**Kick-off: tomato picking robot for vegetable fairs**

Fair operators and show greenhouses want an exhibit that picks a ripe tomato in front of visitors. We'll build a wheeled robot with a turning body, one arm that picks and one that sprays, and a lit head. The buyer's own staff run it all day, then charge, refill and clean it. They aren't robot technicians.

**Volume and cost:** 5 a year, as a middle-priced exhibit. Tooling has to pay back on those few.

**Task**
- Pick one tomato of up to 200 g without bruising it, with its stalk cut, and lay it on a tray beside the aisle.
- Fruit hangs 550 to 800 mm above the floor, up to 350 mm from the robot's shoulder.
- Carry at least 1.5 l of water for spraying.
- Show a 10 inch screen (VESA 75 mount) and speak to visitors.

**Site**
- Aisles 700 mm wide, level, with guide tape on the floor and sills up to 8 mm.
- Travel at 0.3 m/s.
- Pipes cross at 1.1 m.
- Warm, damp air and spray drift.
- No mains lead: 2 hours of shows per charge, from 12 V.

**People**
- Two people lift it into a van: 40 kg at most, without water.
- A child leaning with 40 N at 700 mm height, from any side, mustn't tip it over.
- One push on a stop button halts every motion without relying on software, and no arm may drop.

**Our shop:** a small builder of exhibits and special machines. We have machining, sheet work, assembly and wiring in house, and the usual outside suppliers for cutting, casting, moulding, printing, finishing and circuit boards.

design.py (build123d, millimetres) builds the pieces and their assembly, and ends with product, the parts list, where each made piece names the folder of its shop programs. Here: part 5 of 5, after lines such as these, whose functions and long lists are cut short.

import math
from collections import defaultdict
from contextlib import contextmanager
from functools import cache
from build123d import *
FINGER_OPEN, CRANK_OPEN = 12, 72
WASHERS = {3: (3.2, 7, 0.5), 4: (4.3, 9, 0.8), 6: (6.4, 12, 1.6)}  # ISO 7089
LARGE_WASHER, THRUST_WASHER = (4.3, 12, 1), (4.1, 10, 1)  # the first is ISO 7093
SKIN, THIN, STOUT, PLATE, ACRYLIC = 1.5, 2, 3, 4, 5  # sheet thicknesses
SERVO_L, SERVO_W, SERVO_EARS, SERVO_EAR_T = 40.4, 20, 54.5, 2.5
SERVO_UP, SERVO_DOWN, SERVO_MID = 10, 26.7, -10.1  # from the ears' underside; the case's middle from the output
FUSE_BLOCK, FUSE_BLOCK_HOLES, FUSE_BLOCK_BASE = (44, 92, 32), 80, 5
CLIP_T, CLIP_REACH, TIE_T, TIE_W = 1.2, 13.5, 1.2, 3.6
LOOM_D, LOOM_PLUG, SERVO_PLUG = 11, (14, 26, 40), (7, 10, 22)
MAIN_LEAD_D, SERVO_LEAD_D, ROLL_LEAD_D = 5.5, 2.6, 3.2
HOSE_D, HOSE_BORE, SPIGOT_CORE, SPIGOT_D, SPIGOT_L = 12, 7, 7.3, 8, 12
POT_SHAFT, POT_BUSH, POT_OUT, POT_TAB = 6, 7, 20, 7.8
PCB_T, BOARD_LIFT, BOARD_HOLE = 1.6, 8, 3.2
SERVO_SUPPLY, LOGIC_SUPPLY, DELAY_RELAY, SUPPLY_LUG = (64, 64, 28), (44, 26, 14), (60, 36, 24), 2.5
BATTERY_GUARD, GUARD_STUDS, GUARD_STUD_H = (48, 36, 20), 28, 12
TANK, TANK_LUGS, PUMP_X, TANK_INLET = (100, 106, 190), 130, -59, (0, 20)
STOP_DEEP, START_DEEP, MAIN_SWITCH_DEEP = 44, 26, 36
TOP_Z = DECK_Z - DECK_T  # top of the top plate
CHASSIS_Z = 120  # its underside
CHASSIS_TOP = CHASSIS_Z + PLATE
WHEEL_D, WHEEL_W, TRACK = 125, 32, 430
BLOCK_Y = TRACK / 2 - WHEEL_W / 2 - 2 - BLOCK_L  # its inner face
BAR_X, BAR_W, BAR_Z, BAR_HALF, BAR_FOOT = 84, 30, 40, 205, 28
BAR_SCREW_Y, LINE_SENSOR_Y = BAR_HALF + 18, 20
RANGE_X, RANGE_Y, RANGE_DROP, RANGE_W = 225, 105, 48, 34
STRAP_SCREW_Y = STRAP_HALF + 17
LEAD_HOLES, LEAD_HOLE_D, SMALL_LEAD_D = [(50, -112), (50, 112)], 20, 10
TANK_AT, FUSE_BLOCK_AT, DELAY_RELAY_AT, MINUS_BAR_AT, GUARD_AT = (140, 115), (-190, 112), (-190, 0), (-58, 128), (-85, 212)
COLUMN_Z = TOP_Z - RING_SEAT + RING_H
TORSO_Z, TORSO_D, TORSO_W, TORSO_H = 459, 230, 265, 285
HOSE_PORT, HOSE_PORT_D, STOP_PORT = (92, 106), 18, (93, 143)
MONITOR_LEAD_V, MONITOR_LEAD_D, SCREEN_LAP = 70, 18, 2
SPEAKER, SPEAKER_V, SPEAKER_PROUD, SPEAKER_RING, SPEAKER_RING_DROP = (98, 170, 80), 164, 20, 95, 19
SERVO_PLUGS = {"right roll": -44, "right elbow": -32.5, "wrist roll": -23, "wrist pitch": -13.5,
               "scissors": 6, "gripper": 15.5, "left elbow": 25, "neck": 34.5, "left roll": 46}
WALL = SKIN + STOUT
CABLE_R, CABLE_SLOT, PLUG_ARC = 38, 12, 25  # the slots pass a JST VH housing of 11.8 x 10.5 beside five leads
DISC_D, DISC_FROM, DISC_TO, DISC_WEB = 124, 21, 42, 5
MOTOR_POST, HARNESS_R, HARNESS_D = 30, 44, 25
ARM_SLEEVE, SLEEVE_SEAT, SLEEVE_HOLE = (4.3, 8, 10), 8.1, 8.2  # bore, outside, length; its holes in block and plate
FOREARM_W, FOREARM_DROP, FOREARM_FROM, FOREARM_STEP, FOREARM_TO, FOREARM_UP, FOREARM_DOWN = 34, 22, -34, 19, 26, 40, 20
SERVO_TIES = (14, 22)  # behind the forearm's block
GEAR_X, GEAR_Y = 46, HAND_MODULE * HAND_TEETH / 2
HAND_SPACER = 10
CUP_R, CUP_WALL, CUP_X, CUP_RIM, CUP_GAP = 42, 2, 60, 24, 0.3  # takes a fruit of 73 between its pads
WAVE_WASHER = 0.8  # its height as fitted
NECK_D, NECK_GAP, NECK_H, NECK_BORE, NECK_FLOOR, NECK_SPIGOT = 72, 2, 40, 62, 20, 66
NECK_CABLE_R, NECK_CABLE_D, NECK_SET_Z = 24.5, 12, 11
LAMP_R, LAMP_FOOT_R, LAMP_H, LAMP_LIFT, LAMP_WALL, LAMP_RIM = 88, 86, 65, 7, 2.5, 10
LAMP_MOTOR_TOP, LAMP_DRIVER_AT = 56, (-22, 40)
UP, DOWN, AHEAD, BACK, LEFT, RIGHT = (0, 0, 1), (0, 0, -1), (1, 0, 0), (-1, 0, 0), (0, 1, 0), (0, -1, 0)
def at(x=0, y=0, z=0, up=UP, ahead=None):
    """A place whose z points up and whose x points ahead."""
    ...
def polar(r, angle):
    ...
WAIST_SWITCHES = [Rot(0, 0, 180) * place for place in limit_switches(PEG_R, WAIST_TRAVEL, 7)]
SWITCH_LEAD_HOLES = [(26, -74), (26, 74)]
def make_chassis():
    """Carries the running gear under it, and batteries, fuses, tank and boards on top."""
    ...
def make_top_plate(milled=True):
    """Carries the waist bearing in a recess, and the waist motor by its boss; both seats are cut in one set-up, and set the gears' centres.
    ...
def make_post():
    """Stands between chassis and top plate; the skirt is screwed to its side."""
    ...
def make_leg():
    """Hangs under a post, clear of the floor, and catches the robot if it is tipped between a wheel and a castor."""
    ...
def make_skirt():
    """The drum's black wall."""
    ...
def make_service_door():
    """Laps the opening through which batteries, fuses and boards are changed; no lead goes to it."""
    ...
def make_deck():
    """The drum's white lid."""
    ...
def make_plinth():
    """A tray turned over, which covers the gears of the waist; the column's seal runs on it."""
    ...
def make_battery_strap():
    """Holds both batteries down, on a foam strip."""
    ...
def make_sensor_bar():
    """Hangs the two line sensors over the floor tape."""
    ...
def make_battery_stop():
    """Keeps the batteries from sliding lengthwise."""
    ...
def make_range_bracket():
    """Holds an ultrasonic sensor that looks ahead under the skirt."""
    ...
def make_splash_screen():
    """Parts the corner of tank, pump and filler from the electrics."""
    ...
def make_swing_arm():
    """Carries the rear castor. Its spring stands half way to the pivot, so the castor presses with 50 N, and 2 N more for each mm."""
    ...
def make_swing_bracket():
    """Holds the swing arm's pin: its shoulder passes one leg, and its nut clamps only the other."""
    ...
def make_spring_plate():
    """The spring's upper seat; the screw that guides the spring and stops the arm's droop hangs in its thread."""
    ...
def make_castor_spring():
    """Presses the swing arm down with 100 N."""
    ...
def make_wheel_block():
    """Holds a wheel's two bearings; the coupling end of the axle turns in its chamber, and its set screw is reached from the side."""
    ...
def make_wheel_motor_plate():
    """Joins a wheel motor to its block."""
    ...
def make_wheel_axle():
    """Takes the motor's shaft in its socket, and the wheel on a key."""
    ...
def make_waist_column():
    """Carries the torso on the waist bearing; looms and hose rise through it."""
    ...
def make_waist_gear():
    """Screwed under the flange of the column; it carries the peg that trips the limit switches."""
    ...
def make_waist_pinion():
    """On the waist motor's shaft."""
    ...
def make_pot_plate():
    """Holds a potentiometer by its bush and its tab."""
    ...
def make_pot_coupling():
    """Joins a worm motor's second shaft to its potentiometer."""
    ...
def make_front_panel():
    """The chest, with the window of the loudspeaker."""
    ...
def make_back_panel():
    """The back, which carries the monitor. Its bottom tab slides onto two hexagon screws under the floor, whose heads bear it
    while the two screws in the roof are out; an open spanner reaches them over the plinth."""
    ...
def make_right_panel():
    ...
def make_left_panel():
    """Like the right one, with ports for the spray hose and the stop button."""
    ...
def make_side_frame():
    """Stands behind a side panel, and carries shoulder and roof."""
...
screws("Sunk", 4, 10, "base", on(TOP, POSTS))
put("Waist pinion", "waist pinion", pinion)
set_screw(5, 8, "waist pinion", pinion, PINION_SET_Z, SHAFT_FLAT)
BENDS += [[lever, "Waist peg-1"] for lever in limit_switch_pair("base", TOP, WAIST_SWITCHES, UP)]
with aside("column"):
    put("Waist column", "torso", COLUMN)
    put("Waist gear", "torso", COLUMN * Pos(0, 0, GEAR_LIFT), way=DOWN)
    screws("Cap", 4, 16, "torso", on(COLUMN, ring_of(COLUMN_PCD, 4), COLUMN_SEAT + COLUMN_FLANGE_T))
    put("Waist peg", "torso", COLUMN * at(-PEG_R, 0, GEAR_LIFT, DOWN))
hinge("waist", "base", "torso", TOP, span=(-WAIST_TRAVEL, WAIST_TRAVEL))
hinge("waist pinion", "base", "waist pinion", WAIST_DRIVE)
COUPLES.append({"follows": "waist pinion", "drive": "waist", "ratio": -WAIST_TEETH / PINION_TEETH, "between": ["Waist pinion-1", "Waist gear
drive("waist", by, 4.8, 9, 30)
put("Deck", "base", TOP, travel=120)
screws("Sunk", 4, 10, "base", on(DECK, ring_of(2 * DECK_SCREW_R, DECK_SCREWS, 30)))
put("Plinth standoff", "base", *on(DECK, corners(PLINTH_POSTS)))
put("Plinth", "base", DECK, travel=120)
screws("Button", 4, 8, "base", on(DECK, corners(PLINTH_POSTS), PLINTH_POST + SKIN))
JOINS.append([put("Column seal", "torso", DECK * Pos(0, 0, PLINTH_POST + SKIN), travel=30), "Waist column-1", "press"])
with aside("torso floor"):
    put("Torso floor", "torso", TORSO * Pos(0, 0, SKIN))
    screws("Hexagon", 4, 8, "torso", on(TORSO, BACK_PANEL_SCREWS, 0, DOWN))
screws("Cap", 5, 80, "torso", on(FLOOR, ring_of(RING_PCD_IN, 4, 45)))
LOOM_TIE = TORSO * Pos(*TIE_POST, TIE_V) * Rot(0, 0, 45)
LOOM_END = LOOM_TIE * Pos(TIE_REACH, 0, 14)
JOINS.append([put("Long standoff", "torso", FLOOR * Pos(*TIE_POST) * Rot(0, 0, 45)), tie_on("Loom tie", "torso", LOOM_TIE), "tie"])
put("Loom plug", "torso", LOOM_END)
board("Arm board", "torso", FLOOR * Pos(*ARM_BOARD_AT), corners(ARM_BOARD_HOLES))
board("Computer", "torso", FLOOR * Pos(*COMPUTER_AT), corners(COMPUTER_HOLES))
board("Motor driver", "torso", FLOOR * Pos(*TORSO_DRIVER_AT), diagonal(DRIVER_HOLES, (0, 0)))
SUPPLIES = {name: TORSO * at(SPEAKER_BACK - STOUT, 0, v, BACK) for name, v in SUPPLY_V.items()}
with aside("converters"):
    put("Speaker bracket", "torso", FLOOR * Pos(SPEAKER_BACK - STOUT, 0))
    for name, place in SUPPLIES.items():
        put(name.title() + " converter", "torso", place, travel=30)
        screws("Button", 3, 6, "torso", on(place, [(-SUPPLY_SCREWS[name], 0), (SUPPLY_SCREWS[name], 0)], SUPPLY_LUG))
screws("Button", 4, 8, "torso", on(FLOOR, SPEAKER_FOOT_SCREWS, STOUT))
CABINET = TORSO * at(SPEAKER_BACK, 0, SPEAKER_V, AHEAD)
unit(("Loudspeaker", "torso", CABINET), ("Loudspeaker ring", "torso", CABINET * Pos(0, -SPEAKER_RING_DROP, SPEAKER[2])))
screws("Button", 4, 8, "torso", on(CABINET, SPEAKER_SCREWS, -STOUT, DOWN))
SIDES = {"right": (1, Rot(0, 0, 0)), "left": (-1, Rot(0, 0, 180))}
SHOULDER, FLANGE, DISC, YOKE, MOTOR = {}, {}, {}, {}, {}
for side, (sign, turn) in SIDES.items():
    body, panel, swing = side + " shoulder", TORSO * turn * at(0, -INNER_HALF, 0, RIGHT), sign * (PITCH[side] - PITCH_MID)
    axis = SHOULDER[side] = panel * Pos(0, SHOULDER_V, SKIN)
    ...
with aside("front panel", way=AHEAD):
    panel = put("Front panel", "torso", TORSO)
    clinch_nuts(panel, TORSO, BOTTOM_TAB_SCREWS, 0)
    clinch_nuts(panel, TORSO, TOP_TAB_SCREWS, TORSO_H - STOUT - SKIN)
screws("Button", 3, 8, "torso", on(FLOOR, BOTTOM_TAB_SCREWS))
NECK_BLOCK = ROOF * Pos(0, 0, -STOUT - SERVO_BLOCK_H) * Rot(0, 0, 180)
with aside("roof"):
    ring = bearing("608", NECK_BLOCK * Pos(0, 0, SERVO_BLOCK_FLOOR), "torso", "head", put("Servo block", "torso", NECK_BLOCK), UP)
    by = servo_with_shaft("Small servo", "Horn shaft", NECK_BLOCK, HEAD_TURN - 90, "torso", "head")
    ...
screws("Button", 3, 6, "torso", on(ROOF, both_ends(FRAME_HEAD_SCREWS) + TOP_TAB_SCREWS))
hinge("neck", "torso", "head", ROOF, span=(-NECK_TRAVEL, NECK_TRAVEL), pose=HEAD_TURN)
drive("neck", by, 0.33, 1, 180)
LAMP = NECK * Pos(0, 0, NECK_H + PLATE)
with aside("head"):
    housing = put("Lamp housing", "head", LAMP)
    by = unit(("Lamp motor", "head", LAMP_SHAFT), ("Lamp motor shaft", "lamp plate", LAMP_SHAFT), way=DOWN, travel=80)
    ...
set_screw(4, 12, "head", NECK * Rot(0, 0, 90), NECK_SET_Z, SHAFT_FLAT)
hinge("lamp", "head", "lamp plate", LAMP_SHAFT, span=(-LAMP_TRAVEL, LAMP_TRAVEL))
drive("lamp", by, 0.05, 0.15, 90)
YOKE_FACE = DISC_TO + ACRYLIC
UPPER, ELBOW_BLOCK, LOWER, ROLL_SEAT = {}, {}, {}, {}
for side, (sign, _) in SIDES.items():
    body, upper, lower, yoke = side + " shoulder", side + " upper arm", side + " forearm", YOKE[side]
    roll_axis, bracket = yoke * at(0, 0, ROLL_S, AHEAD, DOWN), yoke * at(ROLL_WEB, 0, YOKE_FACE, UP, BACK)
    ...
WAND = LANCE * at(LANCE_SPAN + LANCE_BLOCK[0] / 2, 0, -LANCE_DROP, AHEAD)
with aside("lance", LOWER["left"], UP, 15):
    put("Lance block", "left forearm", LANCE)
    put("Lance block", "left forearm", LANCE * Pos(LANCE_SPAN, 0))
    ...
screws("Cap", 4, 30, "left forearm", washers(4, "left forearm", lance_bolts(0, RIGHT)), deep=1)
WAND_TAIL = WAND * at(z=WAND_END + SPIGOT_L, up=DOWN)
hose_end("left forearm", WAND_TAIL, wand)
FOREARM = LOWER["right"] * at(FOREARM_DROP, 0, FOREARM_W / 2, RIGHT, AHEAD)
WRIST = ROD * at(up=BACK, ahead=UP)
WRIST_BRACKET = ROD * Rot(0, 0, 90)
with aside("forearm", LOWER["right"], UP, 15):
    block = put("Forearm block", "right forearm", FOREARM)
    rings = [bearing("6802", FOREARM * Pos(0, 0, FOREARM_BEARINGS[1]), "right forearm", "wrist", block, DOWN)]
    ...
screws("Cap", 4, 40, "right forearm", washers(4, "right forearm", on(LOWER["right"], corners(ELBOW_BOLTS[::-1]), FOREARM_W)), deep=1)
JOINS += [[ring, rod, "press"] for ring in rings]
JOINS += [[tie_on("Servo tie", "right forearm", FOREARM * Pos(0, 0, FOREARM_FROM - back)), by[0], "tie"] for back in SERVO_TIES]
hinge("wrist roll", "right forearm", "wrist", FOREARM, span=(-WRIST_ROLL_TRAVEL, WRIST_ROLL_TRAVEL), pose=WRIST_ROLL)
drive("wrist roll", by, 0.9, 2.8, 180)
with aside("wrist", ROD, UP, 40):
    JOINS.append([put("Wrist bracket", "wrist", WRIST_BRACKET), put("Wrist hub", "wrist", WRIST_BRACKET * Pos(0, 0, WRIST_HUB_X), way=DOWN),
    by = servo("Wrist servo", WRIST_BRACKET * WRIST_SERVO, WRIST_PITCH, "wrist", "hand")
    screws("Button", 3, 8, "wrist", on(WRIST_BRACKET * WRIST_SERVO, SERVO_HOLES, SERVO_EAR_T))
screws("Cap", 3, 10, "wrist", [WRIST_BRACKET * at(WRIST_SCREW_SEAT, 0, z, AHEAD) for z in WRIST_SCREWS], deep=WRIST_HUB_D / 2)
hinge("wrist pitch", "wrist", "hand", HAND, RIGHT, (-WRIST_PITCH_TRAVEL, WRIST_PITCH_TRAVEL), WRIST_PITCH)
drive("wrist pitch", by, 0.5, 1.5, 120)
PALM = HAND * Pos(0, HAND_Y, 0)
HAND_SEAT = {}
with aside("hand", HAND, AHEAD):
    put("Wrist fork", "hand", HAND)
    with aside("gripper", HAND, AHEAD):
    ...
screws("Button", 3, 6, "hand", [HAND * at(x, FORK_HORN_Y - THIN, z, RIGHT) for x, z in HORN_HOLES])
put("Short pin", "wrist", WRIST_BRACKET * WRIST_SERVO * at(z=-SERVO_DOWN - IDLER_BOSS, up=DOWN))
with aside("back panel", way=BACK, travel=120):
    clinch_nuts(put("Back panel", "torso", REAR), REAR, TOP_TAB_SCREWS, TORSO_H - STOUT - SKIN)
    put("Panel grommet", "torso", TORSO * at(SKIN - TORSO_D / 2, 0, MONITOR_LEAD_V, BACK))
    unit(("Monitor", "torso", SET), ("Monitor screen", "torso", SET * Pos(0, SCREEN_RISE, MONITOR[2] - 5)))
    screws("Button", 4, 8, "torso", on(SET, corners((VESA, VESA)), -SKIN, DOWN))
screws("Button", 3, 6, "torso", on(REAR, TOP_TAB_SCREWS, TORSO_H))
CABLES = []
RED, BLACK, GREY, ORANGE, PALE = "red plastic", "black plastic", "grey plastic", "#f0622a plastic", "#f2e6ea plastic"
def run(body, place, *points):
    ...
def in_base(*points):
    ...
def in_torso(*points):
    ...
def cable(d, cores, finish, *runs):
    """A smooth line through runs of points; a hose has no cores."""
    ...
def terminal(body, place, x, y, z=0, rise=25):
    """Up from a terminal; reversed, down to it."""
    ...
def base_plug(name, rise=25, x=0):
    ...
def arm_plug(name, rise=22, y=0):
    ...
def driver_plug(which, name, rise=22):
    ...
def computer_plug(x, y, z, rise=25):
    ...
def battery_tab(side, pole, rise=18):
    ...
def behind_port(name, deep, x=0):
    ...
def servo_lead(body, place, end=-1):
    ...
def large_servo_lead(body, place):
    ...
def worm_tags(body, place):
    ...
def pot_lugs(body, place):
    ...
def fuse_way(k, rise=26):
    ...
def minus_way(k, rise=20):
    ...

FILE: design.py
def guard_stud(side):
    return terminal("base", GUARD, side * GUARD_STUDS / 2, 0, BATTERY_GUARD[2] + GUARD_STUD_H, 24)


def relay_lead(x, y=0):
    """Out of one end of the delay relay."""
    end = math.copysign(1, x)
    return run("base", DELAY, *[(end * (DELAY_RELAY[0] / 2 + out), y, 12) for out in (0, 6)])


# ---- Supply. But for the batteries' own, which pull off their tabs, leads pass under or over the batteries' way to the door
# Each battery tab has one lead, and each return a screw of its own on the minus bar
cable(4.5, 1, RED, battery_tab(-1, 1), in_base((-85, -35, 262), (-160, 69, 205)), fuse_way(1)[::-1])
cable(4.5, 1, RED, battery_tab(1, 1), in_base((-85, 25, 262), (-160, 92, 208)), fuse_way(2)[::-1])
cable(4.5, 1, BLACK, battery_tab(1, -1, 12), in_base((-59, 70, 258), (-58, 92, 240)), minus_way(0)[::-1])
cable(4.5, 1, BLACK, battery_tab(-1, -1), in_base((-60, 20, 270), (-59, 72, 272), (-58, 103, 240)), minus_way(1)[::-1])

cable(MAIN_LEAD_D, 1, RED, terminal("base", FUSES, -13, -FUSE_BLOCK_HOLES / 2, 22), in_base((-185, 100, 260), (-125, 150, 318)),
      behind_port("switch", MAIN_SWITCH_DEEP, -5)[::-1])
cable(MAIN_LEAD_D, 1, RED, behind_port("switch", MAIN_SWITCH_DEEP, 5), in_base((-94, 166, 304), (-97, 198, 244)), guard_stud(-1)[::-1])
cable(MAIN_LEAD_D, 1, RED, guard_stud(1), in_base((-77, 193, 194), (-88, 140, 160), (-92, 40, 154), (-98, -24, 163), (-99, -57, 172)),
      base_plug("battery", 20, 3.6)[::-1])
cable(MAIN_LEAD_D, 1, BLACK, minus_way(2), in_base((-70, 100, 176), (-98, 50, 162), (-105, -24, 163), (-106, -57, 172)), base_plug("battery", 20, -3.6)[::-1])
cable(2, 1, BLACK, minus_way(6, 8), in_base((-44, 148, 156), (-8, 96, 148)), terminal("base", CHASSIS, 0, STRAP_SCREW_Y, 4, 8)[::-1])  # bonds the frame
cable(2, 1, BLACK, minus_way(7, 8), in_base((-65, 171, 153)), run("base", GUARD, *[(16, -BATTERY_GUARD[1] / 2 - out, 12) for out in (6, 0)]))
cable(2.5, 1, RED, behind_port("socket", 24, 3), in_base((-135, -120, 275), (-150, -55, 302), (-160, 60, 302), (-172, 126, 230)), fuse_way(3)[::-1])
cable(2.5, 1, BLACK, behind_port("socket", 24, -3), in_base((-128, -122, 275), (-140, -55, 302), (-120, 60, 302), (-64, 130, 240)), minus_way(4)[::-1])
cable(3.5, 1, RED, fuse_way(0, 10), in_base((-177, 78, 166), (-180, 51, 141)), relay_lead(1, -10)[::-1])
cable(3, 3, GREY, behind_port("start", START_DEEP), in_base((-90, 130, 322), (-150, 20, 314), (-182, -58, 300), (-191, -76, 240)), base_plug("start")[::-1])
cable(2.5, 2, GREY, base_plug("delay", 16), in_base((-200, -73, 163), (-200, -58, 148)), relay_lead(-1, 10)[::-1])
cable(6, 2, RED, base_plug("drivers", 20), in_base((-159, -50, 174), (-150, 0, 168), (-132, 52, 174)), driver_plug("wheels", "supply", 10)[::-1])
cable(6, 2, RED, driver_plug("wheels", "supply"), in_base((-125, 107, 192)), driver_plug("waist", "supply")[::-1])
cable(3, 6, GREY, base_plug("wheel driver"), in_base((-186, -82, 178), (-162, -20, 160), (-150, 55, 160), (-116, 90, 176)), driver_plug("wheels", "signal")[::-1])
cable(3, 6, GREY, base_plug("waist driver"), in_base((-186, -100, 184), (-166, -20, 164), (-156, 60, 166), (-116, 140, 186)), driver_plug("waist", "signal")[::-1])

# ---- Wheels and sensors: the motors' leads rise through the left hole in the chassis, the sensors' through the right


def through_chassis(hole, dx, dy):
    x, y = LEAD_HOLES[hole]
    return in_base(*[(x + dx, y + dy, z) for z in (CHASSIS_Z - 10, CHASSIS_TOP + 12)], (x - 20 + dx, y + dy, 166 - dx))


for side, out, s in zip(SIDES, "ab", (-1, 1)):
    back = s * (BLOCK_Y - STOUT - DRIVE_L - 4.5)
    for dx, d, cores, finish, hole, end in ((4 * s, 4, 2, RED, 1, in_base((-60, 112 - 4 * s, 186)) + driver_plug("wheels", out)[::-1]),
                                            (-4 * s, 3, 4, GREY, 0, in_base((-60, -128, 182)) + base_plug(side + " encoder")[::-1])):
        way, x = 2 * hole - 1, 48 + 3 * s
        cable(d, cores, finish, in_base((dx, back, WHEEL_D / 2), (dx + 1, back - s * 8, WHEEL_D / 2 + 2), (dx + 18, s * 16, 74 + 4 * hole),
                                        (x - 4, way * 30 + s * 8, 84 + 4 * hole), (x, way * 88, 92)), through_chassis(hole, 3 * s, -way * 3), end)
    cable(3, 3, BLACK, in_base((BAR_X, s * LINE_SENSOR_Y, BAR_Z + 40), (BAR_X, s * LINE_SENSOR_Y - 2, 90), (BAR_X - 2, s * LINE_SENSOR_Y - 30, 104 + 2 * s),
                               (64, -96, 94 + 2 * s)), through_chassis(0, 5, 2 * s), in_base((-60, -132, 186)), base_plug(side + " line")[::-1])
    across = [(110, 100, 84), (70, 60, 100), (62, -40, 98), (44, -92, 90)] if side == "left" else [(76, -112, 88)]
    cable(3, 3, BLACK, in_base((RANGE_X - 40, s * RANGE_Y, CHASSIS_Z - RANGE_DROP), (RANGE_X - 70, s * RANGE_Y, CHASSIS_Z - RANGE_DROP), *across),
          through_chassis(0, -2 - 2 * s, 2 * s - 2), in_base((-60, -136, 190)), base_plug(side + " range")[::-1])

# ---- Waist and pump
cable(4, 2, RED, worm_tags("base", WAIST_DRIVE), in_base((70, 145, 342), (20, 156, 325), (-100, 176, 235)), driver_plug("waist", "a")[::-1])
cable(3, 2, RED, run("base", SPIGOT, (11, 0, -14), (19, 2, -8)), run("base", SCREEN_PORT, (0, 0, 8), (0, 0, -8)), in_base((-80, 170, 200)),
      driver_plug("waist", "b")[::-1])
cable(3, 3, GREY, pot_lugs("base", WAIST_DRIVE), in_base((75, 45, 298), (30, -10, 296), (-20, -90, 280), (-98, -140, 215)), base_plug("pot")[::-1])
for (x, y), switch in zip(SWITCH_LEAD_HOLES, WAIST_SWITCHES):
    cable(1.5, 2, PALE, run("base", TOP * switch, (0.8, -9.3, 3.2), (1.5, -14, 3.4)),
          in_base((x - 5, y, TOP_Z + 5), (x, y, TOP_Z), (x, y, TOP_Z - 10), (x - 6, y, 345), (-80, y - 20, 312), (-165, -115, 270)),
          base_plug("limits")[::-1])
cable(8, 0, "clear", behind_port("filler", 26)[:1], in_base((72, 208, 358), (108, 160, 357), (133, 141, 348)),
      terminal("base", CHASSIS * Pos(*TANK_AT), *TANK_INLET, TANK[2] + 10, 6)[::-1])


def through_waist(x, y):
    return in_base((x, y, 360), (x, y, COLUMN_Z)) + in_torso((x, y, 470))


# The loom is clipped below the waist and tied above it, so that it twists over the length between and not at its plugs.
# Four of its cores start at the base board's plug; the stop button's pair and the servos' pair join them over the board. It ends in the torso's plug.
IN_CLIP = run("base", LOOM_CLIP, *[(-CLIP_REACH, y, LOOM_D / 2 + CLIP_T) for y in (16, 6, -6, -14)])
IN_TIE = run("torso", LOOM_TIE, *[(TIE_REACH, 0, z) for z in (-16, -6, 6)])
BREAK_OUT = in_base((-136, -86, 232), (-136, -88, 240))
cable(LOOM_D, 8, BLACK, base_plug("torso", 40), BREAK_OUT, in_base((-118, -100, 284)), IN_CLIP, in_base((-20, -24, 320)),
      through_waist(-10, -11), IN_TIE, run("torso", LOOM_END, (0, 0, 0)))
cable(3, 2, GREY, base_plug("stop", 40), in_base((-150, -80, 210)), BREAK_OUT)
cable(3.5, 1, RED, relay_lead(-1, -10), in_base((-176, -56, 146), (-148, -78, 190)), BREAK_OUT)
cable(3.5, 1, BLACK, minus_way(3), in_base((-74, 110, 174), (-106, 50, 168), (-116, -50, 174), (-131, -80, 204)), BREAK_OUT)
cable(4, 4, GREY, base_plug("usb", 60), in_base((-50, -104, 272), (0, -40, 316)),
      through_waist(11, -4), in_torso((11, 4, 505), (16, 40, 530)), computer_plug(36, -9, 15)[::-1])
# Outside it hangs in a coil of 465 mm; the wand's tail is at most 310 from the port, and the two bends take 70 more
cable(HOSE_D, 0, "#c9ccd0 plastic", terminal("base", SPIGOT, 0, 0, SPIGOT_L, 30), in_base((80, 80, 282), (56, 42, 308), (10, 18, 328)), through_waist(-4, 10),
      in_torso((-14, 14, 510), (-58, 34, 548), (-88, 76, 563)),
      in_torso(*[(-HOSE_PORT[0], y, TORSO_Z + HOSE_PORT[1]) for y in (118, 140)], (-122, 186, 553), (-120, 205, 526), (-97, 203, 503),
               (-24, 152, 511), (-28, 143, 562), (-81, 159, 572), (-95, 183, 534)),
      terminal("left forearm", WAND_TAIL, 0, 0, SPIGOT_L, 26)[::-1])

# ---- Torso
LOGIC = [run("torso", SUPPLIES["logic"], (y, 0, LOGIC_SUPPLY[2] + 14), (y, 0, LOGIC_SUPPLY[2])) for y in (-12, 12)]


def from_loom(y):
    return terminal("torso", LOOM_END, 0, y, LOOM_PLUG[2], 8)


cable(3, 2, RED, from_loom(3), in_torso((-14, -16, 600), (4, -10, 570), (8, -12, 505)), LOGIC[0])
cable(5, 2, RED, from_loom(9), in_torso((-50, -20, 605), (-69, -20, 584), (-57, -21, 530)), driver_plug("shoulders", "supply")[::-1])
cable(7, 2, RED, from_loom(-8), in_torso((0, -32, 606), (30, -24, 598)), run("torso", SUPPLIES["servo"], *[(-18, -SERVO_SUPPLY[1] / 2 - out, 12) for out in (6, 0)]))
cable(3, 2, GREY, from_loom(-2), in_torso((-40, -10, 604), (-84, 46, 604)), terminal("torso", STOP * Rot(180, 0, 0), 0, 0, STOP_DEEP, 14)[::-1])
cable(3, 3, GREY, terminal("torso", STOP * Rot(180, 0, 0), 8, 0, STOP_DEEP, 14), in_torso((-76, 46, 610), (-28, -20, 614), (12, -54, 584), (28, -65, 530)),
      arm_plug("stop")[::-1])  # the button's second contact, and the coil line from its first
for y, finish in ((3.6, BLACK), (-3.6, RED)):
    cable(4.5, 1, finish, run("torso", SUPPLIES["servo"], *[(-SERVO_SUPPLY[0] / 2 - out, -2 * y, 10) for out in (0, 8)]), in_torso((20, y - 72, 540 - 2 * y)),
          arm_plug("supply", 36, y)[::-1])
cable(3, 2, RED, LOGIC[1][::-1], in_torso((8, 32, 504), (-28, 62, 520)), computer_plug(-38, 0, 7)[::-1])
for y, d, cores, start in ((-3, 3, 2, LOGIC[0][::-1] + in_torso((4, -10, 512), (-20, -6, 540), (-55, -4, 540))),
                           (2.5, 4, 6, computer_plug(-10, 24, 8) + in_torso((-50, 55, 528)))):
    cable(d, cores, BLACK, start, in_torso((-95, y, TORSO_Z + MONITOR_LEAD_V),
                                           (-TORSO_D / 2, y, TORSO_Z + MONITOR_LEAD_V), (-130, y, 538), (-134, y, 556)))
cable(3, 4, BLACK, computer_plug(10, 24, 8), in_torso((10, 50, 585), (34, 6, 603)), run("torso", CABINET, (0, -20, 0)))
cable(4, 4, GREY, computer_plug(36, 9, 15), in_torso((0, 55, 540), (-62, -38, 530)), arm_plug("usb")[::-1])
cable(3, 6, GREY, arm_plug("driver"), in_torso((-32, -50, 514), (-46, -32, 518), (-40, -10, 514)), driver_plug("shoulders", "signal")[::-1])
for (side, (sign, _)), out in zip(SIDES.items(), "ab"):
    y = -sign * TORSO_W / 2
    cable(4, 2, RED, worm_tags("torso", MOTOR[side]),
          in_torso((-88, -sign * 62, 548), (-70, 15 - sign * 12, 528)), driver_plug("shoulders", out)[::-1])
    cable(3, 3, GREY, pot_lugs("torso", MOTOR[side]), in_torso((-16, -sign * 12, 612), (2, -36, 575)), arm_plug(side + " pot", 60)[::-1])
    for v in (-1, 1):
        cable(1.5, 2, PALE, in_torso((-22.8, y + sign * 7.7, 648 + v * 23.5), (-34, y + sign * 8.5, 648 + v * 23.5),
                                     (-50, y + sign * 18, 662 + v * 18), (-54, y + sign * 38, 690), (-58, y + sign * 75, 660), (-26, -46, 604), (8, -50, 566)),
              arm_plug(side + " limits", 50)[::-1])
cable(SERVO_LEAD_D, 3, ORANGE, arm_plug("neck"), in_torso((4, -56, 560), (-8, -36, 620), (-40, -10, 680)), servo_lead("torso", NECK_BLOCK * Pos(0, 0, -SERVO_EAR_T), 1))

# ---- Head
LAMP_PLUG = terminal("head", LAMP * Pos(*LAMP_DRIVER_AT, LAMP_LIFT + 13 + PCB_T), 0, -9, 7, 8)


def through_neck(y):
    slot = [(-NECK_CABLE_R - 0.8, y, TORSO_Z + TORSO_H + z) for z in (-4, NECK_FLOOR)]
    return in_torso((-46, y, 660), (-NECK_CABLE_R - 2, y, 712), *slot) + run("head", LAMP, (2 - NECK_CABLE_R, y - 3, LAMP_LIFT))


cable(4, 4, BLACK, computer_plug(36, 6, 15), in_torso((-25, 30, 580)), through_neck(-2),
      run("head", LAMP, (-20, -14, 28), (5, -22, 46), (28, -8, 54)), run("head", LAMP * CAMERA, (0, 0, -50), (0, 0, -40)))
cable(3, 4, GREY, arm_plug("head"), in_torso((10, -54, 560), (-36, -36, 620)), through_neck(2), run("head", LAMP, (-24, 4, 32), (-23, 18, 46)), LAMP_PLUG[::-1])
cable(1.2, 6, RED, run("head", LAMP, (0, 0, LAMP_MOTOR_TOP - 29), (0, 2.5, 24), (0, 9, 24), (-8, 20, 38)), LAMP_PLUG[::-1])
cable(2, 4, PALE, run("head", LAMP * DISPLAY_SEAT, (0, 0, -14), (0, 0, -24)), run("head", LAMP, (-34, -18, 40), (-32, 18, 46)), LAMP_PLUG[::-1])
cable(1.5, 4, RED, run("lamp plate", LAMP, (0, -14, 68), (0, -15, 62)), run("head", LAMP, (-20, -16, 52), (-28, 10, 54)), LAMP_PLUG[::-1])


# ---- Servo leads, bundled through each shoulder
def in_bundle(name, twist=0):
    return polar(SERVO_LEAD_D, 60 * list(SERVO_PLUGS).index(name) + twist)


def through_shoulder(side, name):
    sign, (dx, dy) = SIDES[side][0], in_bundle(name)
    x, y = polar(CABLE_R + 1, -45)
    inside = [(8 + dx, -60 + dy, 550), (14 + dx, 20 + dy, 578)] if side == "left" else [(26 + dx, -66 + dy, 560)]
    inside += [(HARNESS_R + dx, -sign * 70, 634 + dy), (HARNESS_R + dx, -sign * 96, 648 + dy)]
    return arm_plug(name) + in_torso(*inside) + run(side + " shoulder", YOKE[side], *[(sign * x + dx, y + dy, s) for s in (-WALL - 4, DISC_FROM, YOKE_FACE - 2)],
                                                    (sign * 22 + dx, -35 + dy, 57 + dy))


# The bundle bows out behind the right arm, and pays out round the roll servo as the arm rises
ACROSS_BOW = Vector(1, 1, -2)
BESIDE_ARM = [UPPER["right"] * Plane(here, x_dir=Vector(way).cross(ACROSS_BOW), z_dir=way).location for here, way in (
    ((36, -48, -30), (-3, -3, -4)), ((6, -69, -58), (-1, -3, -3)), ((13, -87, -71), (1, -1, 0)),
    ((48, -103, -48), (4, -5, 3)), ((52, -123, -38), (0, -1, 1)))]


def down_right_arm(name):
    dx, ds = in_bundle(name)
    beside = [point(ring, *in_bundle(name, 45 * n)) for n, ring in enumerate(BESIDE_ARM)]
    return through_shoulder("right", name) + run("right shoulder", YOKE["right"], (2 + dx, -54, 63 + ds)) + run("right upper arm", Pos(), *beside)


# Each servo of the right arm parts from its lead at a plug: two hang behind the elbow, three lie inboard of the forearm's block
IN_LINE = {**{name: ("right upper arm", UPPER["right"] * at(x, -128, -48, RIGHT, DOWN)) for name, x in (("right elbow", 50), ("wrist roll", 61))},
           **{name: ("right forearm", FOREARM * at(-8, 22, z, AHEAD, LEFT)) for name, z in (("wrist pitch", 2), ("gripper", -9), ("scissors", -20))}}


def parted_lead(name, finish, before, *after):
    """From the arm board to the servo's in-line plug, and on from there."""
    body, place = IN_LINE[name]
    put("Servo plug", body, place, way=AHEAD, travel=20)
    cable(SERVO_LEAD_D, 3, finish, before, run(body, place, (0, 0, -10), (0, 0, 0)))
    cable(SERVO_LEAD_D, 3, finish, terminal(body, place, 0, 0, SERVO_PLUG[2], 8), *after)


def hand_lead(name, finish, k, *after):
    parted_lead(name, finish, down_right_arm(name), run("right forearm", FOREARM, (33 + 1.5 * k, 16, 7 - 4 * k), (28 + k, -2, 26), (25 + k, -8, 45)), *after)


ELBOW_SEAT = {side: block * Pos(0, 0, -SERVO_EAR_T) for side, block in ELBOW_BLOCK.items()}
for side, (sign, _) in SIDES.items():
    cable(ROLL_LEAD_D, 3, ORANGE, through_shoulder(side, side + " roll"),
          run(side + " shoulder", YOKE[side], (sign * 10 - 10, -58, 62), (-12, -68, 78)), large_servo_lead(side + " shoulder", ROLL_SEAT[side]))
# The left elbow's lead hangs in a loop behind the arm, which pays out as the arm rises
cable(SERVO_LEAD_D, 3, RED, through_shoulder("left", "left elbow"),
      run("left upper arm", UPPER["left"], (28, -58, 0), (16, -76, 42), (5, -108, 50), (-12, -118, 50), (-28, -106, 46), (-39, -78, 32), (-50, -71, 10)),
      servo_lead("left upper arm", ELBOW_SEAT["left"]))
parted_lead("right elbow", ORANGE, down_right_arm("right elbow")[:-1],
            run("right upper arm", UPPER["right"], (50, -168, -54), (48, -168, -70), (46, -152, -75), (32, -118, -60),
                (-8, -116, -47), (-33, -135, -38), (-48, -154, -14)),
            servo_lead("right upper arm", ELBOW_SEAT["right"], 1))
# The roll servo's lead hangs in a loop behind the elbow, which pays out as the arm straightens
parted_lead("wrist roll", PALE, down_right_arm("wrist roll")[:-1],
            run("right upper arm", UPPER["right"], (62, -168, -60), (63, -162, -77), (64, -143, -79), (67, -134, -63), (69, -138, -45)),
            run("right forearm", FOREARM, (-27, 36, -37), (-21, 20, -37), (SERVO_MID - 1.5, 14, -38),
                *[(SERVO_MID, 11.2, FOREARM_FROM - back) for back in SERVO_TIES], (SERVO_MID + 0.5, 11.6, -63), (0, 17, -72), (16, 17, -73), (27, 9, -65)),
            servo_lead("right forearm", FOREARM * Pos(0, 0, FOREARM_FROM - SERVO_EAR_T), 1))
hand_lead("wrist pitch", RED, 0, run("wrist", WRIST, (85, 8, -26), (115, 26, -14)), servo_lead("wrist", WRIST_BRACKET * WRIST_SERVO))
hand_lead("gripper", PALE, 2, run("wrist", WRIST, (110, -8, -30), (155, 14, -30)),
          run("hand", PALM, (18, 38, -18), (38, 44, -8)), servo_lead("hand", HAND_SEAT["gripper"], 1))
hand_lead("scissors", ORANGE, 4, run("wrist", WRIST, (110, -18, -28), (165, -24, -30)),
          run("hand", PALM, (24, -42, -22), (44, -60, -24), (52, -54, -2)), servo_lead("hand", HAND_SEAT["scissors"], 1))

for ring in BESIDE_ARM[2:4]:
    tie_on("Lead tie", "right upper arm", ring)


if __name__ == "__main__":
    assembly = Compound(children=[
        *[place * make_chassis() for place in PLACES["Chassis"]],  # Chassis
        *[place * make_top_plate() for place in PLACES["Top plate"]],  # Top plate
        *[place * make_battery_strap() for place in PLACES["Battery strap"]],  # Battery strap
        *[place * make_battery_stop() for place in PLACES["Battery stop"]],  # Battery stop
        *[place * make_sensor_bar() for place in PLACES["Sensor bar"]],  # Sensor bar
        *[place * make_range_bracket() for place in PLACES["Range bracket"]],  # Range bracket
        *[place * make_splash_screen() for place in PLACES["Splash screen"]],  # Splash screen
        *[place * make_swing_arm() for place in PLACES["Swing arm"]],  # Swing arm
        *[place * make_swing_bracket() for place in PLACES["Swing bracket"]],  # Swing bracket
        *[place * make_spring_plate() for place in PLACES["Spring plate"]],  # Spring plate
        *[place * make_castor_spring() for place in PLACES["Castor spring"]],  # Castor spring
        *[place * make_wheel_motor_plate() for place in PLACES["Wheel motor plate"]],  # Wheel motor plate
        *[place * make_pot_plate() for place in PLACES["Pot plate"]],  # Pot plate
        *[place * make_side_frame() for place in PLACES["Side frame"]],  # Side frame
        *[place * make_torso_floor() for place in PLACES["Torso floor"]],  # Torso floor
        *[place * make_speaker_bracket() for place in PLACES["Speaker bracket"]],  # Speaker bracket
        *[place * make_shoulder_motor_plate() for place in PLACES["Shoulder motor plate"]],  # Shoulder motor plate
        *[place * make_roll_bracket() for place in PLACES["Roll bracket"]],  # Roll bracket
        *[place * make_wrist_bracket() for place in PLACES["Wrist bracket"]],  # Wrist bracket
        *[place * make_wrist_fork() for place in PLACES["Wrist fork"]],  # Wrist fork
        *[place * make_hand_bracket() for place in PLACES["Hand bracket"]],  # Hand bracket
        *[place * make_plinth() for place in PLACES["Plinth"]],  # Plinth
        *[place * make_skirt() for place in PLACES["Skirt"]],  # Skirt
        *[place * make_service_door() for place in PLACES["Service door"]],  # Service door
        *[place * make_front_panel() for place in PLACES["Front panel"]],  # Front panel
        *[place * make_back_panel() for place in PLACES["Back panel"]],  # Back panel
        *[place * make_right_panel() for place in PLACES["Right panel"]],  # Right panel
        *[place * make_left_panel() for place in PLACES["Left panel"]],  # Left panel

        *[place * make_torso_roof() for place in PLACES["Torso roof"]],  # Torso roof
        *[place * make_post() for place in PLACES["Post"]],  # Post
        *[place * make_leg() for place in PLACES["Leg"]],  # Leg
        *[place * make_wheel_block() for place in PLACES["Wheel block"]],  # Wheel block
        *[place * make_waist_column() for place in PLACES["Waist column"]],  # Waist column
        *[place * make_waist_pinion() for place in PLACES["Waist pinion"]],  # Waist pinion
        *[place * make_pot_coupling() for place in PLACES["Pot coupling"]],  # Pot coupling
        *[place * make_shoulder_coupling() for place in PLACES["Shoulder coupling"]],  # Shoulder coupling
        *[place * make_forearm_rod() for place in PLACES["Forearm rod"]],  # Forearm rod
        *[place * make_shoulder_inner_spacer() for place in PLACES["Shoulder inner spacer"]],  # Shoulder inner spacer
        *[place * make_elbow_inner_spacer() for place in PLACES["Elbow inner spacer"]],  # Elbow inner spacer
        *[place * make_forearm_inner_spacer() for place in PLACES["Forearm inner spacer"]],  # Forearm inner spacer
        *[place * make_wheel_axle() for place in PLACES["Wheel axle"]],  # Wheel axle
        *[place * make_shoulder_shaft() for place in PLACES["Shoulder shaft"]],  # Shoulder shaft
        *[place * make_horn_shaft() for place in PLACES["Horn shaft"]],  # Horn shaft
        *[place * make_wrist_shaft() for place in PLACES["Wrist shaft"]],  # Wrist shaft
        *[place * make_idler_pin() for place in PLACES["Idler pin"]],  # Idler pin
        *[place * make_blade() for place in PLACES["Blade"]],  # Blade
        *[place * make_shoulder_flange() for place in PLACES["Shoulder flange"]],  # Shoulder flange
        *[place * make_shoulder_disc() for place in PLACES["Shoulder disc"]],  # Shoulder disc
        *[place * make_servo_block() for place in PLACES["Servo block"]],  # Servo block
        *[place * make_elbow_block() for place in PLACES["Elbow block"]],  # Elbow block
        *[place * make_elbow_spacer() for place in PLACES["Elbow spacer"]],  # Elbow spacer
        *[place * make_elbow_hub() for place in PLACES["Elbow hub"]],  # Elbow hub
        *[place * make_forearm_block() for place in PLACES["Forearm block"]],  # Forearm block
        *[place * make_lance_block() for place in PLACES["Lance block"]],  # Lance block
        *[place * make_waist_gear() for place in PLACES["Waist gear"]],  # Waist gear
        *[place * make_shoulder_spacer() for place in PLACES["Shoulder spacer"]],  # Shoulder spacer
        *[place * make_forearm_spacer() for place in PLACES["Forearm spacer"]],  # Forearm spacer
        *[place * make_trunnion() for place in PLACES["Trunnion"]],  # Trunnion
        *[place * make_hand_gear() for place in PLACES["Hand gear"]],  # Hand gear
        *[place * make_scissors_gear() for place in PLACES["Scissors gear"]],  # Scissors gear
        *[place * make_crank() for place in PLACES["Crank"]],  # Crank
        *[place * make_yoke_disc() for place in PLACES["Yoke disc"]],  # Yoke disc
        *[place * make_trunnion_cheek() for place in PLACES["Trunnion cheek"]],  # Trunnion cheek
        *[place * make_pivot_cheek() for place in PLACES["Pivot cheek"]],  # Pivot cheek
        *[place * make_horn_plate() for place in PLACES["Horn plate"]],  # Horn plate
        *[place * make_pivot_plate() for place in PLACES["Pivot plate"]],  # Pivot plate
        *[place * make_arm_web() for place in PLACES["Arm web"]],  # Arm web
        *[place * make_wrist_hub() for place in PLACES["Wrist hub"]],  # Wrist hub
        *[place * make_lance_plate() for place in PLACES["Lance plate"]],  # Lance plate
        *[place * make_deck() for place in PLACES["Deck"]],  # Deck
        *[place * make_neck() for place in PLACES["Neck"]],  # Neck
        *[place * make_head_plate() for place in PLACES["Head plate"]],  # Head plate
        *[place * make_left_finger() for place in PLACES["Left finger"]],  # Left finger
        *[place * make_right_finger() for place in PLACES["Right finger"]],  # Right finger
        *[place * make_blade_grip() for place in PLACES["Blade grip"]],  # Blade grip
        *[place * make_lamp_housing() for place in PLACES["Lamp housing"]],  # Lamp housing
        *[place * make_camera_holder() for place in PLACES["Camera holder"]],  # Camera holder
        *[place * make_base_board() for place in PLACES["Base board"]],  # Base board
        *[place * make_arm_board() for place in PLACES["Arm board"]],  # Arm board
        *[place * make_servo() for place in PLACES["Strong servo"]],  # Strong servo
        *[place * make_servo_output() for place in PLACES["Strong servo horn"]],  # Strong servo horn
        *[place * make_servo() for place in PLACES["Middle servo"]],  # Middle servo
        *[place * make_servo_output() for place in PLACES["Middle servo horn"]],  # Middle servo horn
        *[place * make_servo() for place in PLACES["Small servo"]],  # Small servo
        *[place * make_servo_output() for place in PLACES["Small servo horn"]],  # Small servo horn
        *[place * make_servo(idler=True) for place in PLACES["Wrist servo"]],  # Wrist servo
        *[place * make_servo_output() for place in PLACES["Wrist servo horn"]],  # Wrist servo horn
        *[place * make_large_servo() for place in PLACES["Large servo"]],  # Large servo
        *[place * make_large_servo_output() for place in PLACES["Large servo horn"]],  # Large servo horn
        *[place * make_worm_motor() for place in PLACES["Waist motor"]],  # Waist motor
        *[place * make_worm_shaft() for place in PLACES["Waist motor shaft"]],  # Waist motor shaft
        *[place * make_worm_motor() for place in PLACES["Shoulder motor"]],  # Shoulder motor
        *[place * make_worm_shaft() for place in PLACES["Shoulder motor shaft"]],  # Shoulder motor shaft
        *[place * make_wheel_motor() for place in PLACES["Wheel motor"]],  # Wheel motor
        *[place * make_wheel_motor_shaft() for place in PLACES["Wheel motor shaft"]],  # Wheel motor shaft
        *[place * make_lamp_motor() for place in PLACES["Lamp motor"]],  # Lamp motor
        *[place * make_lamp_motor_shaft() for place in PLACES["Lamp motor shaft"]],  # Lamp motor shaft
        *[place * make_pot() for place in PLACES["Waist potentiometer"]],  # Waist potentiometer
        *[place * make_pot_shaft() for place in PLACES["Waist potentiometer shaft"]],  # Waist potentiometer shaft
        *[place * make_pot() for place in PLACES["Shoulder potentiometer"]],  # Shoulder potentiometer
        *[place * make_pot_shaft() for place in PLACES["Shoulder potentiometer shaft"]],  # Shoulder potentiometer shaft
        *[place * make_nut(POT_BUSH, 10, 2) for place in PLACES["Potentiometer nut"]],  # Potentiometer nut
        *[place * make_waist_outer_ring() for place in PLACES["Waist bearing outer ring"]],  # Waist bearing outer ring
        *[place * make_waist_inner_ring() for place in PLACES["Waist bearing inner ring"]],  # Waist bearing inner ring
        *[place * make_castor_plate() for place in PLACES["Castor plate"]],  # Castor plate
        *[place * make_castor_fork("Castor") for place in PLACES["Castor fork"]],  # Castor fork
        *[place * make_castor_wheel("Castor") for place in PLACES["Castor wheel"]],  # Castor wheel
        *[place * make_castor_plate() for place in PLACES["Rear castor plate"]],  # Rear castor plate
        *[place * make_castor_fork("Rear castor") for place in PLACES["Rear castor fork"]],  # Rear castor fork
        *[place * make_castor_wheel("Rear castor") for place in PLACES["Rear castor wheel"]],  # Rear castor wheel
        *[place * make_drive_wheel() for place in PLACES["Drive wheel"]],  # Drive wheel
        *[place * make_key() for place in PLACES["Wheel key"]],  # Wheel key
        *[place * make_ring(4.3, 20, 1.5) for place in PLACES["Wheel washer"]],  # Wheel washer
        *[place * make_limit_switch() for place in PLACES["Limit switch"]],  # Limit switch
        *[place * make_limit_switch_lever() for place in PLACES["Limit switch lever"]],  # Limit switch lever
        *[place * make_battery() for place in PLACES["Battery"]],  # Battery
        *[place * make_battery_pad() for place in PLACES["Battery pad"]],  # Battery pad
        *[place * make_fuse_block() for place in PLACES["Fuse block"]],  # Fuse block
        *[place * make_minus_bar() for place in PLACES["Minus bar"]],  # Minus bar
        *[place * make_battery_guard() for place in PLACES["Battery guard"]],  # Battery guard
        *[place * make_tank() for place in PLACES["Tank"]],  # Tank
        *[place * make_motor_driver() for place in PLACES["Motor driver"]],  # Motor driver
        *[place * make_computer() for place in PLACES["Computer"]],  # Computer
        *[place * make_lamp_driver() for place in PLACES["Lamp driver"]],  # Lamp driver
        *[place * make_converter(*SERVO_SUPPLY) for place in PLACES["Servo converter"]],  # Servo converter
        *[place * make_converter(*LOGIC_SUPPLY) for place in PLACES["Logic converter"]],  # Logic converter
        *[place * make_delay_relay() for place in PLACES["Delay relay"]],  # Delay relay
        *[place * make_panel_unit(*PANEL_UNITS["Stop button"][3:]) for place in PLACES["Stop button"]],  # Stop button
        *[place * make_panel_unit(*PANEL_UNITS["Start button"][3:]) for place in PLACES["Start button"]],  # Start button
        *[place * make_panel_unit(*PANEL_UNITS["Main switch"][3:]) for place in PLACES["Main switch"]],  # Main switch
        *[place * make_panel_unit(*PANEL_UNITS["Filler"][3:]) for place in PLACES["Filler"]],  # Filler
        *[place * make_panel_unit(*PANEL_UNITS["Line sensor"][3:]) for place in PLACES["Line sensor"]],  # Line sensor
        *[place * make_panel_unit(*PANEL_UNITS["Range sensor"][3:]) for place in PLACES["Range sensor"]],  # Range sensor
        *[place * make_stop_head() for place in PLACES["Stop button head"]],  # Stop button head
        *[place * make_charge_socket() for place in PLACES["Charge socket"]],  # Charge socket
        *[place * make_panel_nut(16) for place in PLACES["Panel nut M16"]],  # Panel nut M16
        *[place * make_panel_nut(18) for place in PLACES["Panel nut M18"]],  # Panel nut M18
        *[place * make_panel_nut(20) for place in PLACES["Panel nut M20"]],  # Panel nut M20
        *[place * make_panel_nut(22) for place in PLACES["Panel nut M22"]],  # Panel nut M22
        *[place * make_monitor() for place in PLACES["Monitor"]],  # Monitor
        *[place * make_screen() for place in PLACES["Monitor screen"]],  # Monitor screen
        *[place * make_speaker() for place in PLACES["Loudspeaker"]],  # Loudspeaker
        *[place * make_ring(SPEAKER_RING - 3, SPEAKER_RING, 0.8) for place in PLACES["Loudspeaker ring"]],  # Loudspeaker ring
        *[place * make_dome() for place in PLACES["Lamp dome"]],  # Lamp dome
        *[place * make_led_plate() for place in PLACES["LED plate"]],  # LED plate
        *[place * make_camera() for place in PLACES["Camera"]],  # Camera
        *[place * make_display() for place in PLACES["Display"]],  # Display
        *[place * make_wand() for place in PLACES["Spray wand"]],  # Spray wand
        *[place * make_finger_pad() for place in PLACES["Finger pad"]],  # Finger pad
        *[place * make_bush("Pivot bush") for place in PLACES["Pivot bush"]],  # Pivot bush
        *[place * make_bush("Swing bush") for place in PLACES["Swing bush"]],  # Swing bush
        *[place * make_bush("Trunnion bush") for place in PLACES["Trunnion bush"]],  # Trunnion bush
        *[place * make_v_ring() for place in PLACES["Column seal"]],  # Column seal
        *[place * make_ring(3.2, 6, HAND_SPACER) for place in PLACES["Servo spacer"]],  # Servo spacer
        *[place * make_ring(*ARM_SLEEVE) for place in PLACES["Arm sleeve"]],  # Arm sleeve
        *[place * make_ring(*LARGE_WASHER) for place in PLACES["Large washer"]],  # Large washer
        *[place * make_ring(*THRUST_WASHER) for place in PLACES["Thrust washer"]],  # Thrust washer
        *[place * make_circlip() for place in PLACES["Circlip"]],  # Circlip
        *[place * make_cable_clip() for place in PLACES["Cable clip"]],  # Cable clip
        *[place * make_loom_tie() for place in PLACES["Loom tie"]],  # Loom tie
        *[place * make_servo_tie() for place in PLACES["Servo tie"]],  # Servo tie
        *[place * make_lead_tie() for place in PLACES["Lead tie"]],  # Lead tie
        *[place * make_plug(*LOOM_PLUG) for place in PLACES["Loom plug"]],  # Loom plug
        *[place * make_plug(*SERVO_PLUG) for place in PLACES["Servo plug"]],  # Servo plug
        *[place * make_ring(HOSE_BORE, HOSE_D, SPIGOT_L) for place in PLACES["Hose cuff"]],  # Hose cuff
        *[place * make_hose_clip() for place in PLACES["Hose clip"]],  # Hose clip
        *[place * make_grommet(*GROMMETS["Plate grommet"]) for place in PLACES["Plate grommet"]],  # Plate grommet
        *[place * make_grommet(*GROMMETS["Harness grommet"]) for place in PLACES["Harness grommet"]],  # Harness grommet
        *[place * make_grommet(*GROMMETS["Small grommet"]) for place in PLACES["Small grommet"]],  # Small grommet
        *[place * make_roof_grommet() for place in PLACES["Roof grommet"]],  # Roof grommet
        *[place * make_grommet(*GROMMETS["Panel grommet"]) for place in PLACES["Panel grommet"]],  # Panel grommet
        *[place * make_standoff(*STANDOFFS["Board standoff"]) for place in PLACES["Board standoff"]],  # Board standoff
        *[place * make_standoff(*STANDOFFS["Waist peg"]) for place in PLACES["Waist peg"]],  # Waist peg
        *[place * make_standoff(*STANDOFFS["Long standoff"]) for place in PLACES["Long standoff"]],  # Long standoff
        *[place * make_standoff(*STANDOFFS["Plinth standoff"]) for place in PLACES["Plinth standoff"]],  # Plinth standoff
        *[place * make_standoff(*STANDOFFS["Motor standoff"]) for place in PLACES["Motor standoff"]],  # Motor standoff
        *[place * make_standoff(*STANDOFFS["Spring standoff"]) for place in PLACES["Spring standoff"]],  # Spring standoff
        *[place * make_shoulder_screw(*SHOULDER_SCREWS["Swing pin"]) for place in PLACES["Swing pin"]],  # Swing pin
        *[place * make_shoulder_screw(*SHOULDER_SCREWS["Roll pivot screw"]) for place in PLACES["Roll pivot screw"]],  # Roll pivot screw
        *[place * make_shoulder_screw(*SHOULDER_SCREWS["Crank pin"]) for place in PLACES["Crank pin"]],  # Crank pin
        *[place * make_shoulder_screw(*SHOULDER_SCREWS["Short pin"]) for place in PLACES["Short pin"]],  # Short pin
        *[place * make_shoulder_screw(*SHOULDER_SCREWS["Scissors pin"]) for place in PLACES["Scissors pin"]],  # Scissors pin
        *[place * make_nut(3, 5.5, 2.4, 1.6) for place in PLACES["Lock nut M3"]],  # Lock nut M3
        *[place * make_nut(4, 7, 3.2, 1.8) for place in PLACES["Lock nut M4"]],  # Lock nut M4
        *[place * make_nut(5, 8, 4.7, 1.5) for place in PLACES["Lock nut M5"]],  # Lock nut M5
        *[place * make_nut(6, 10, 5.2, 1.8) for place in PLACES["Lock nut M6"]],  # Lock nut M6
        *[place * make_ring(*WASHERS[3]) for place in PLACES["Washer M3"]],  # Washer M3
        *[place * make_ring(*WASHERS[4]) for place in PLACES["Washer M4"]],  # Washer M4
        *[place * make_ring(*WASHERS[6]) for place in PLACES["Washer M6"]],  # Washer M6
        *[place * make_ring(4.3, 9, WAVE_WASHER) for place in PLACES["Wave washer"]],  # Wave washer
        *[place * make_clinch_nut() for place in PLACES["Clinch nut"]],  # Clinch nut
        *[place * make_outer_ring("6001") for place in PLACES["Bearing 6001 outer ring"]],  # Bearing 6001 outer ring
        *[place * make_inner_ring("6001") for place in PLACES["Bearing 6001 inner ring"]],  # Bearing 6001 inner ring
        *[place * make_outer_ring("608") for place in PLACES["Bearing 608 outer ring"]],  # Bearing 608 outer ring
        *[place * make_inner_ring("608") for place in PLACES["Bearing 608 inner ring"]],  # Bearing 608 inner ring
        *[place * make_outer_ring("6802") for place in PLACES["Bearing 6802 outer ring"]],  # Bearing 6802 outer ring
        *[place * make_inner_ring("6802") for place in PLACES["Bearing 6802 inner ring"]],  # Bearing 6802 inner ring
        *[place * make_outer_ring("6704") for place in PLACES["Bearing 6704 outer ring"]],  # Bearing 6704 outer ring
        *[place * make_inner_ring("6704") for place in PLACES["Bearing 6704 inner ring"]],  # Bearing 6704 inner ring
        *[place * make_screw("Button", 4, 12) for place in PLACES["Black screw M4x12"]],  # Black screw M4x12
        *[place * make_screw("Button", 3, 5) for place in PLACES["Button screw M3x5 with locking patch"]],  # Button screw M3x5 with locking patch
        *[place * make_screw("Button", 3, 6) for place in PLACES["Button screw M3x6 with locking patch"]],  # Button screw M3x6 with locking patch
        *[place * make_screw("Button", 3, 8) for place in PLACES["Button screw M3x8 with locking patch"]],  # Button screw M3x8 with locking patch
        *[place * make_screw("Button", 3, 10) for place in PLACES["Button screw M3x10 with locking patch"]],  # Button screw M3x10 with locking patch
        *[place * make_screw("Button", 3, 14) for place in PLACES["Button screw M3x14 with locking patch"]],  # Button screw M3x14 with locking patch
        *[place * make_screw("Button", 3, 16) for place in PLACES["Button screw M3x16 with locking patch"]],  # Button screw M3x16 with locking patch
        *[place * make_screw("Button", 4, 8) for place in PLACES["Button screw M4x8 with locking patch"]],  # Button screw M4x8 with locking patch
        *[place * make_screw("Button", 4, 12) for place in PLACES["Button screw M4x12 with locking patch"]],  # Button screw M4x12 with locking patch
        *[place * make_screw("Button", 4, 20) for place in PLACES["Button screw M4x20 with locking patch"]],  # Button screw M4x20 with locking patch
        *[place * make_screw("Button", 6, 16) for place in PLACES["Button screw M6x16"]],  # Button screw M6x16
        *[place * make_screw("Cap", 3, 10) for place in PLACES["Cap screw M3x10 with locking patch"]],  # Cap screw M3x10 with locking patch
        *[place * make_screw("Cap", 3, 20) for place in PLACES["Cap screw M3x20 with locking patch"]],  # Cap screw M3x20 with locking patch
        *[place * make_screw("Cap", 4, 8) for place in PLACES["Cap screw M4x8 with locking patch"]],  # Cap screw M4x8 with locking patch
        *[place * make_screw("Cap", 4, 10) for place in PLACES["Cap screw M4x10 with locking patch"]],  # Cap screw M4x10 with locking patch
        *[place * make_screw("Cap", 4, 16) for place in PLACES["Cap screw M4x16 with locking patch"]],  # Cap screw M4x16 with locking patch
        *[place * make_screw("Cap", 4, 20) for place in PLACES["Cap screw M4x20 with locking patch"]],  # Cap screw M4x20 with locking patch
        *[place * make_screw("Cap", 4, 25) for place in PLACES["Cap screw M4x25 with locking patch"]],  # Cap screw M4x25 with locking patch
        *[place * make_screw("Cap", 4, 30) for place in PLACES["Cap screw M4x30 with locking patch"]],  # Cap screw M4x30 with locking patch
        *[place * make_screw("Cap", 4, 35) for place in PLACES["Cap screw M4x35"]],  # Cap screw M4x35
        *[place * make_screw("Cap", 4, 40) for place in PLACES["Cap screw M4x40 with locking patch"]],  # Cap screw M4x40 with locking patch
        *[place * make_screw("Cap", 5, 12) for place in PLACES["Cap screw M5x12 with locking patch"]],  # Cap screw M5x12 with locking patch
        *[place * make_screw("Cap", 5, 20) for place in PLACES["Cap screw M5x20"]],  # Cap screw M5x20
        *[place * make_screw("Cap", 5, 80) for place in PLACES["Cap screw M5x80"]],  # Cap screw M5x80
        *[place * make_screw("Cap", 6, 16) for place in PLACES["Cap screw M6x16"]],  # Cap screw M6x16
        *[place * make_screw("Cap", 6, 80) for place in PLACES["Cap screw M6x80"]],  # Cap screw M6x80
        *[place * make_screw("Hexagon", 4, 8) for place in PLACES["Hexagon screw M4x8 with locking patch"]],  # Hexagon screw M4x8 with locking patch
        *[place * make_screw("Hexagon", 6, 60) for place in PLACES["Hexagon screw M6x60"]],  # Hexagon screw M6x60
        *[place * make_screw("Pan", 1.6, 4) for place in PLACES["Pan screw M1.6x4"]],  # Pan screw M1.6x4
        *[place * make_screw("Pan", 2, 12) for place in PLACES["Pan screw M2x12"]],  # Pan screw M2x12
        *[place * make_screw("Set", 3, 6) for place in PLACES["Set screw M3x6 with locking patch"]],  # Set screw M3x6 with locking patch
        *[place * make_screw("Set", 4, 5) for place in PLACES["Set screw M4x5 with locking patch"]],  # Set screw M4x5 with locking patch
        *[place * make_screw("Set", 4, 12) for place in PLACES["Set screw M4x12 with locking patch"]],  # Set screw M4x12 with locking patch
        *[place * make_screw("Set", 5, 8) for place in PLACES["Set screw M5x8 with locking patch"]],  # Set screw M5x8 with locking patch
        *[place * make_screw("Sunk", 3, 10) for place in PLACES["Sunk screw M3x10 with locking patch"]],  # Sunk screw M3x10 with locking patch
        *[place * make_screw("Sunk", 4, 10) for place in PLACES["Sunk screw M4x10 with locking patch"]],  # Sunk screw M4x10 with locking patch
        *[place * make_screw("Tapping", 2.9, 9.5) for place in PLACES["Tapping screw 2.9x9.5"]],  # Tapping screw 2.9x9.5

        *[place * make_screw("Tapping", 2.9, 16) for place in PLACES["Tapping screw 2.9x16"]],  # Tapping screw 2.9x16
    ])

    product = {
        "name": "tomato picking robot",
        "yearly": 5,
        "pieces": PIECES,
        "bodies": dict(BODIES),
        "joins": JOINS,
        "joints": JOINTS,
        "loops": [{"between": list(BLADES), "at": point(PIVOT), "axis": toward(PIVOT)}],
        "couples": COUPLES,
        "bends": BENDS,
        "springs": SPRINGS,
        "stops": STOPS,
        "drives": DRIVES,
        "tools": [{"on": "Left finger-1", "at": point(fingers[0], CUP_X, GEAR_Y - 1, CUP_R - CUP_RIM - CUP_WALL), "payload_kg": 0.2},
                  {"on": "Spray wand-1", "at": point(WAND, 0, 0, 30), "payload_kg": 0.02}],  # the wand carries only its water
        "rolls": {"along": [1, 0, 0], "wheels": [["right wheel", "Drive wheel-1"], ["left wheel", "Drive wheel-2"],
                                                 ["castor wheel", "Castor wheel-1"], ["rear castor wheel", "Rear castor wheel-1"]]},
        # 12 V: two batteries in parallel, each by its own pair of 4 mm2: plus through 25 A in the fuse block, minus to the minus bar.
        #   The charge socket joins at the fuse block, through 5 A. The frame is bonded to the minus bar.
        # 12 V, 19.5 A at most, on 6 mm2: main switch, battery guard, and the base board with its 25 A fuse. The controller reads this rail, also
        #   during a stop, and parks the robot at 11.6 V; at 11.3 V the guard cuts it, and with it everything else.
        #   Always on: the 5 V regulator (1.1 A fuse), and by the waist loom the logic converter and the monitor (3 A fuse).
        #   Behind the board's relay: the three H-bridges, with their limits set to what the peak torques take.
        #   15 A fuse, 1.5 mm2: the wheel bridge (both wheel motors, 0.6 A each when rolling, limit 4 A) and the waist bridge (waist motor,
        #   limit 2.5 A, and pump, 2 A). 7.5 A fuse, 0.75 mm2, on the waist loom: the shoulder bridge (both shoulder motors, limit 2.5 A each).
        #   A small relay beside it holds both coils from the battery's side, through the stop button. Once they have dropped, only the start button
        #   pulls them in again. A diode leads what pushed wheels generate back to the battery.
        # 12 V, 20 A in the fuse block, 15 A at most, on 2.5 mm2: the delay relay, and by the waist loom the servo converter.
        # Stop: the button's two contacts break the coils of the base board's relay and the arm board's, which cut wheels, waist, shoulders, pump, scissors
        #   and gripper at once, with no program between; the worms hold, and the wheels run out against their gearing.
        #   The other servos have no brakes, and the delay relay cuts them 3 s later, as it does after the main switch or the guard has opened.
        #   The arm board's controller reads the coil line itself, takes no more orders from the computer, and lays the arms down in that time:
        #   rolls to 0, then each elbow until hand or lance lies on the deck or, with the shoulder pitched high, the hub on its stop screw.
        #   That rest follows from the pitch, which its potentiometer gives, so at a start each servo is first sent to where it lies.
        # 6 V, 30 A, 27 A with all stalled: the servo converter, into the arm board: nine servos, each on its own fuse and three-core lead
        #   (0.5 mm2 for the roll servos, 0.34 for the others), and the head lead to the lamp driver (lamp motor, LED plate, display).
        # 5 V, 3 A: the logic converter, into the computer; by USB the camera, the loudspeaker and the arm board's controller, which feeds the shoulders' potentiometers.
        # 5 V, 0.3 A: the base board's regulator: its controller, both wheel encoders, two line sensors, two range sensors and the waist's potentiometer.
        # Inputs, each on its own lead: base board, these sensors, the waist's two limit switches, and the start and stop buttons;
        #   arm board, the stop button's second contact and coil line, and each shoulder's potentiometer and two limit switches.
        "cables": CABLES,
        "order": STEPS[0],
        "show": [{"move": {"roll": 250}, "seconds": 1.2},
                 {"move": {"waist": -35, "right shoulder pitch": 55, "right shoulder roll": -26,
                           "right elbow": -80, "wrist roll": -35, "wrist pitch": 10, "neck": 20}, "seconds": 1.5},
                 {"move": {"gripper": -FINGER_OPEN}, "seconds": 0.5},
                 {"move": {"scissors": -CRANK_OPEN}, "seconds": 0.5},
                 {"move": {"waist": 30, "right shoulder pitch": 15, "right elbow": -50, "neck": 55, "left shoulder pitch": 35,
                           "left shoulder roll": 25, "left elbow": -20, "lamp": 120}, "seconds": 1.5},
                 {"move": {"gripper": 10, "scissors": 0}, "seconds": 0.6}],
        "spec": {"grams": 30000,
                 # Mean draw in picking: electronics 23 W, servos 15, wheels 14, worms and pump 8.
                 # The batteries give 165 Wh at this rate, 135 of it before the guard opens
                 "volts": 12, "watts": 60, "run_hours": 2,
                 "flows": [{"of": "water", "bar": 3, "in": point(WAND, 0, 0, WAND_END + 1), "out": point(WAND, 0, 0, 29), "bore": 1}]},
    }
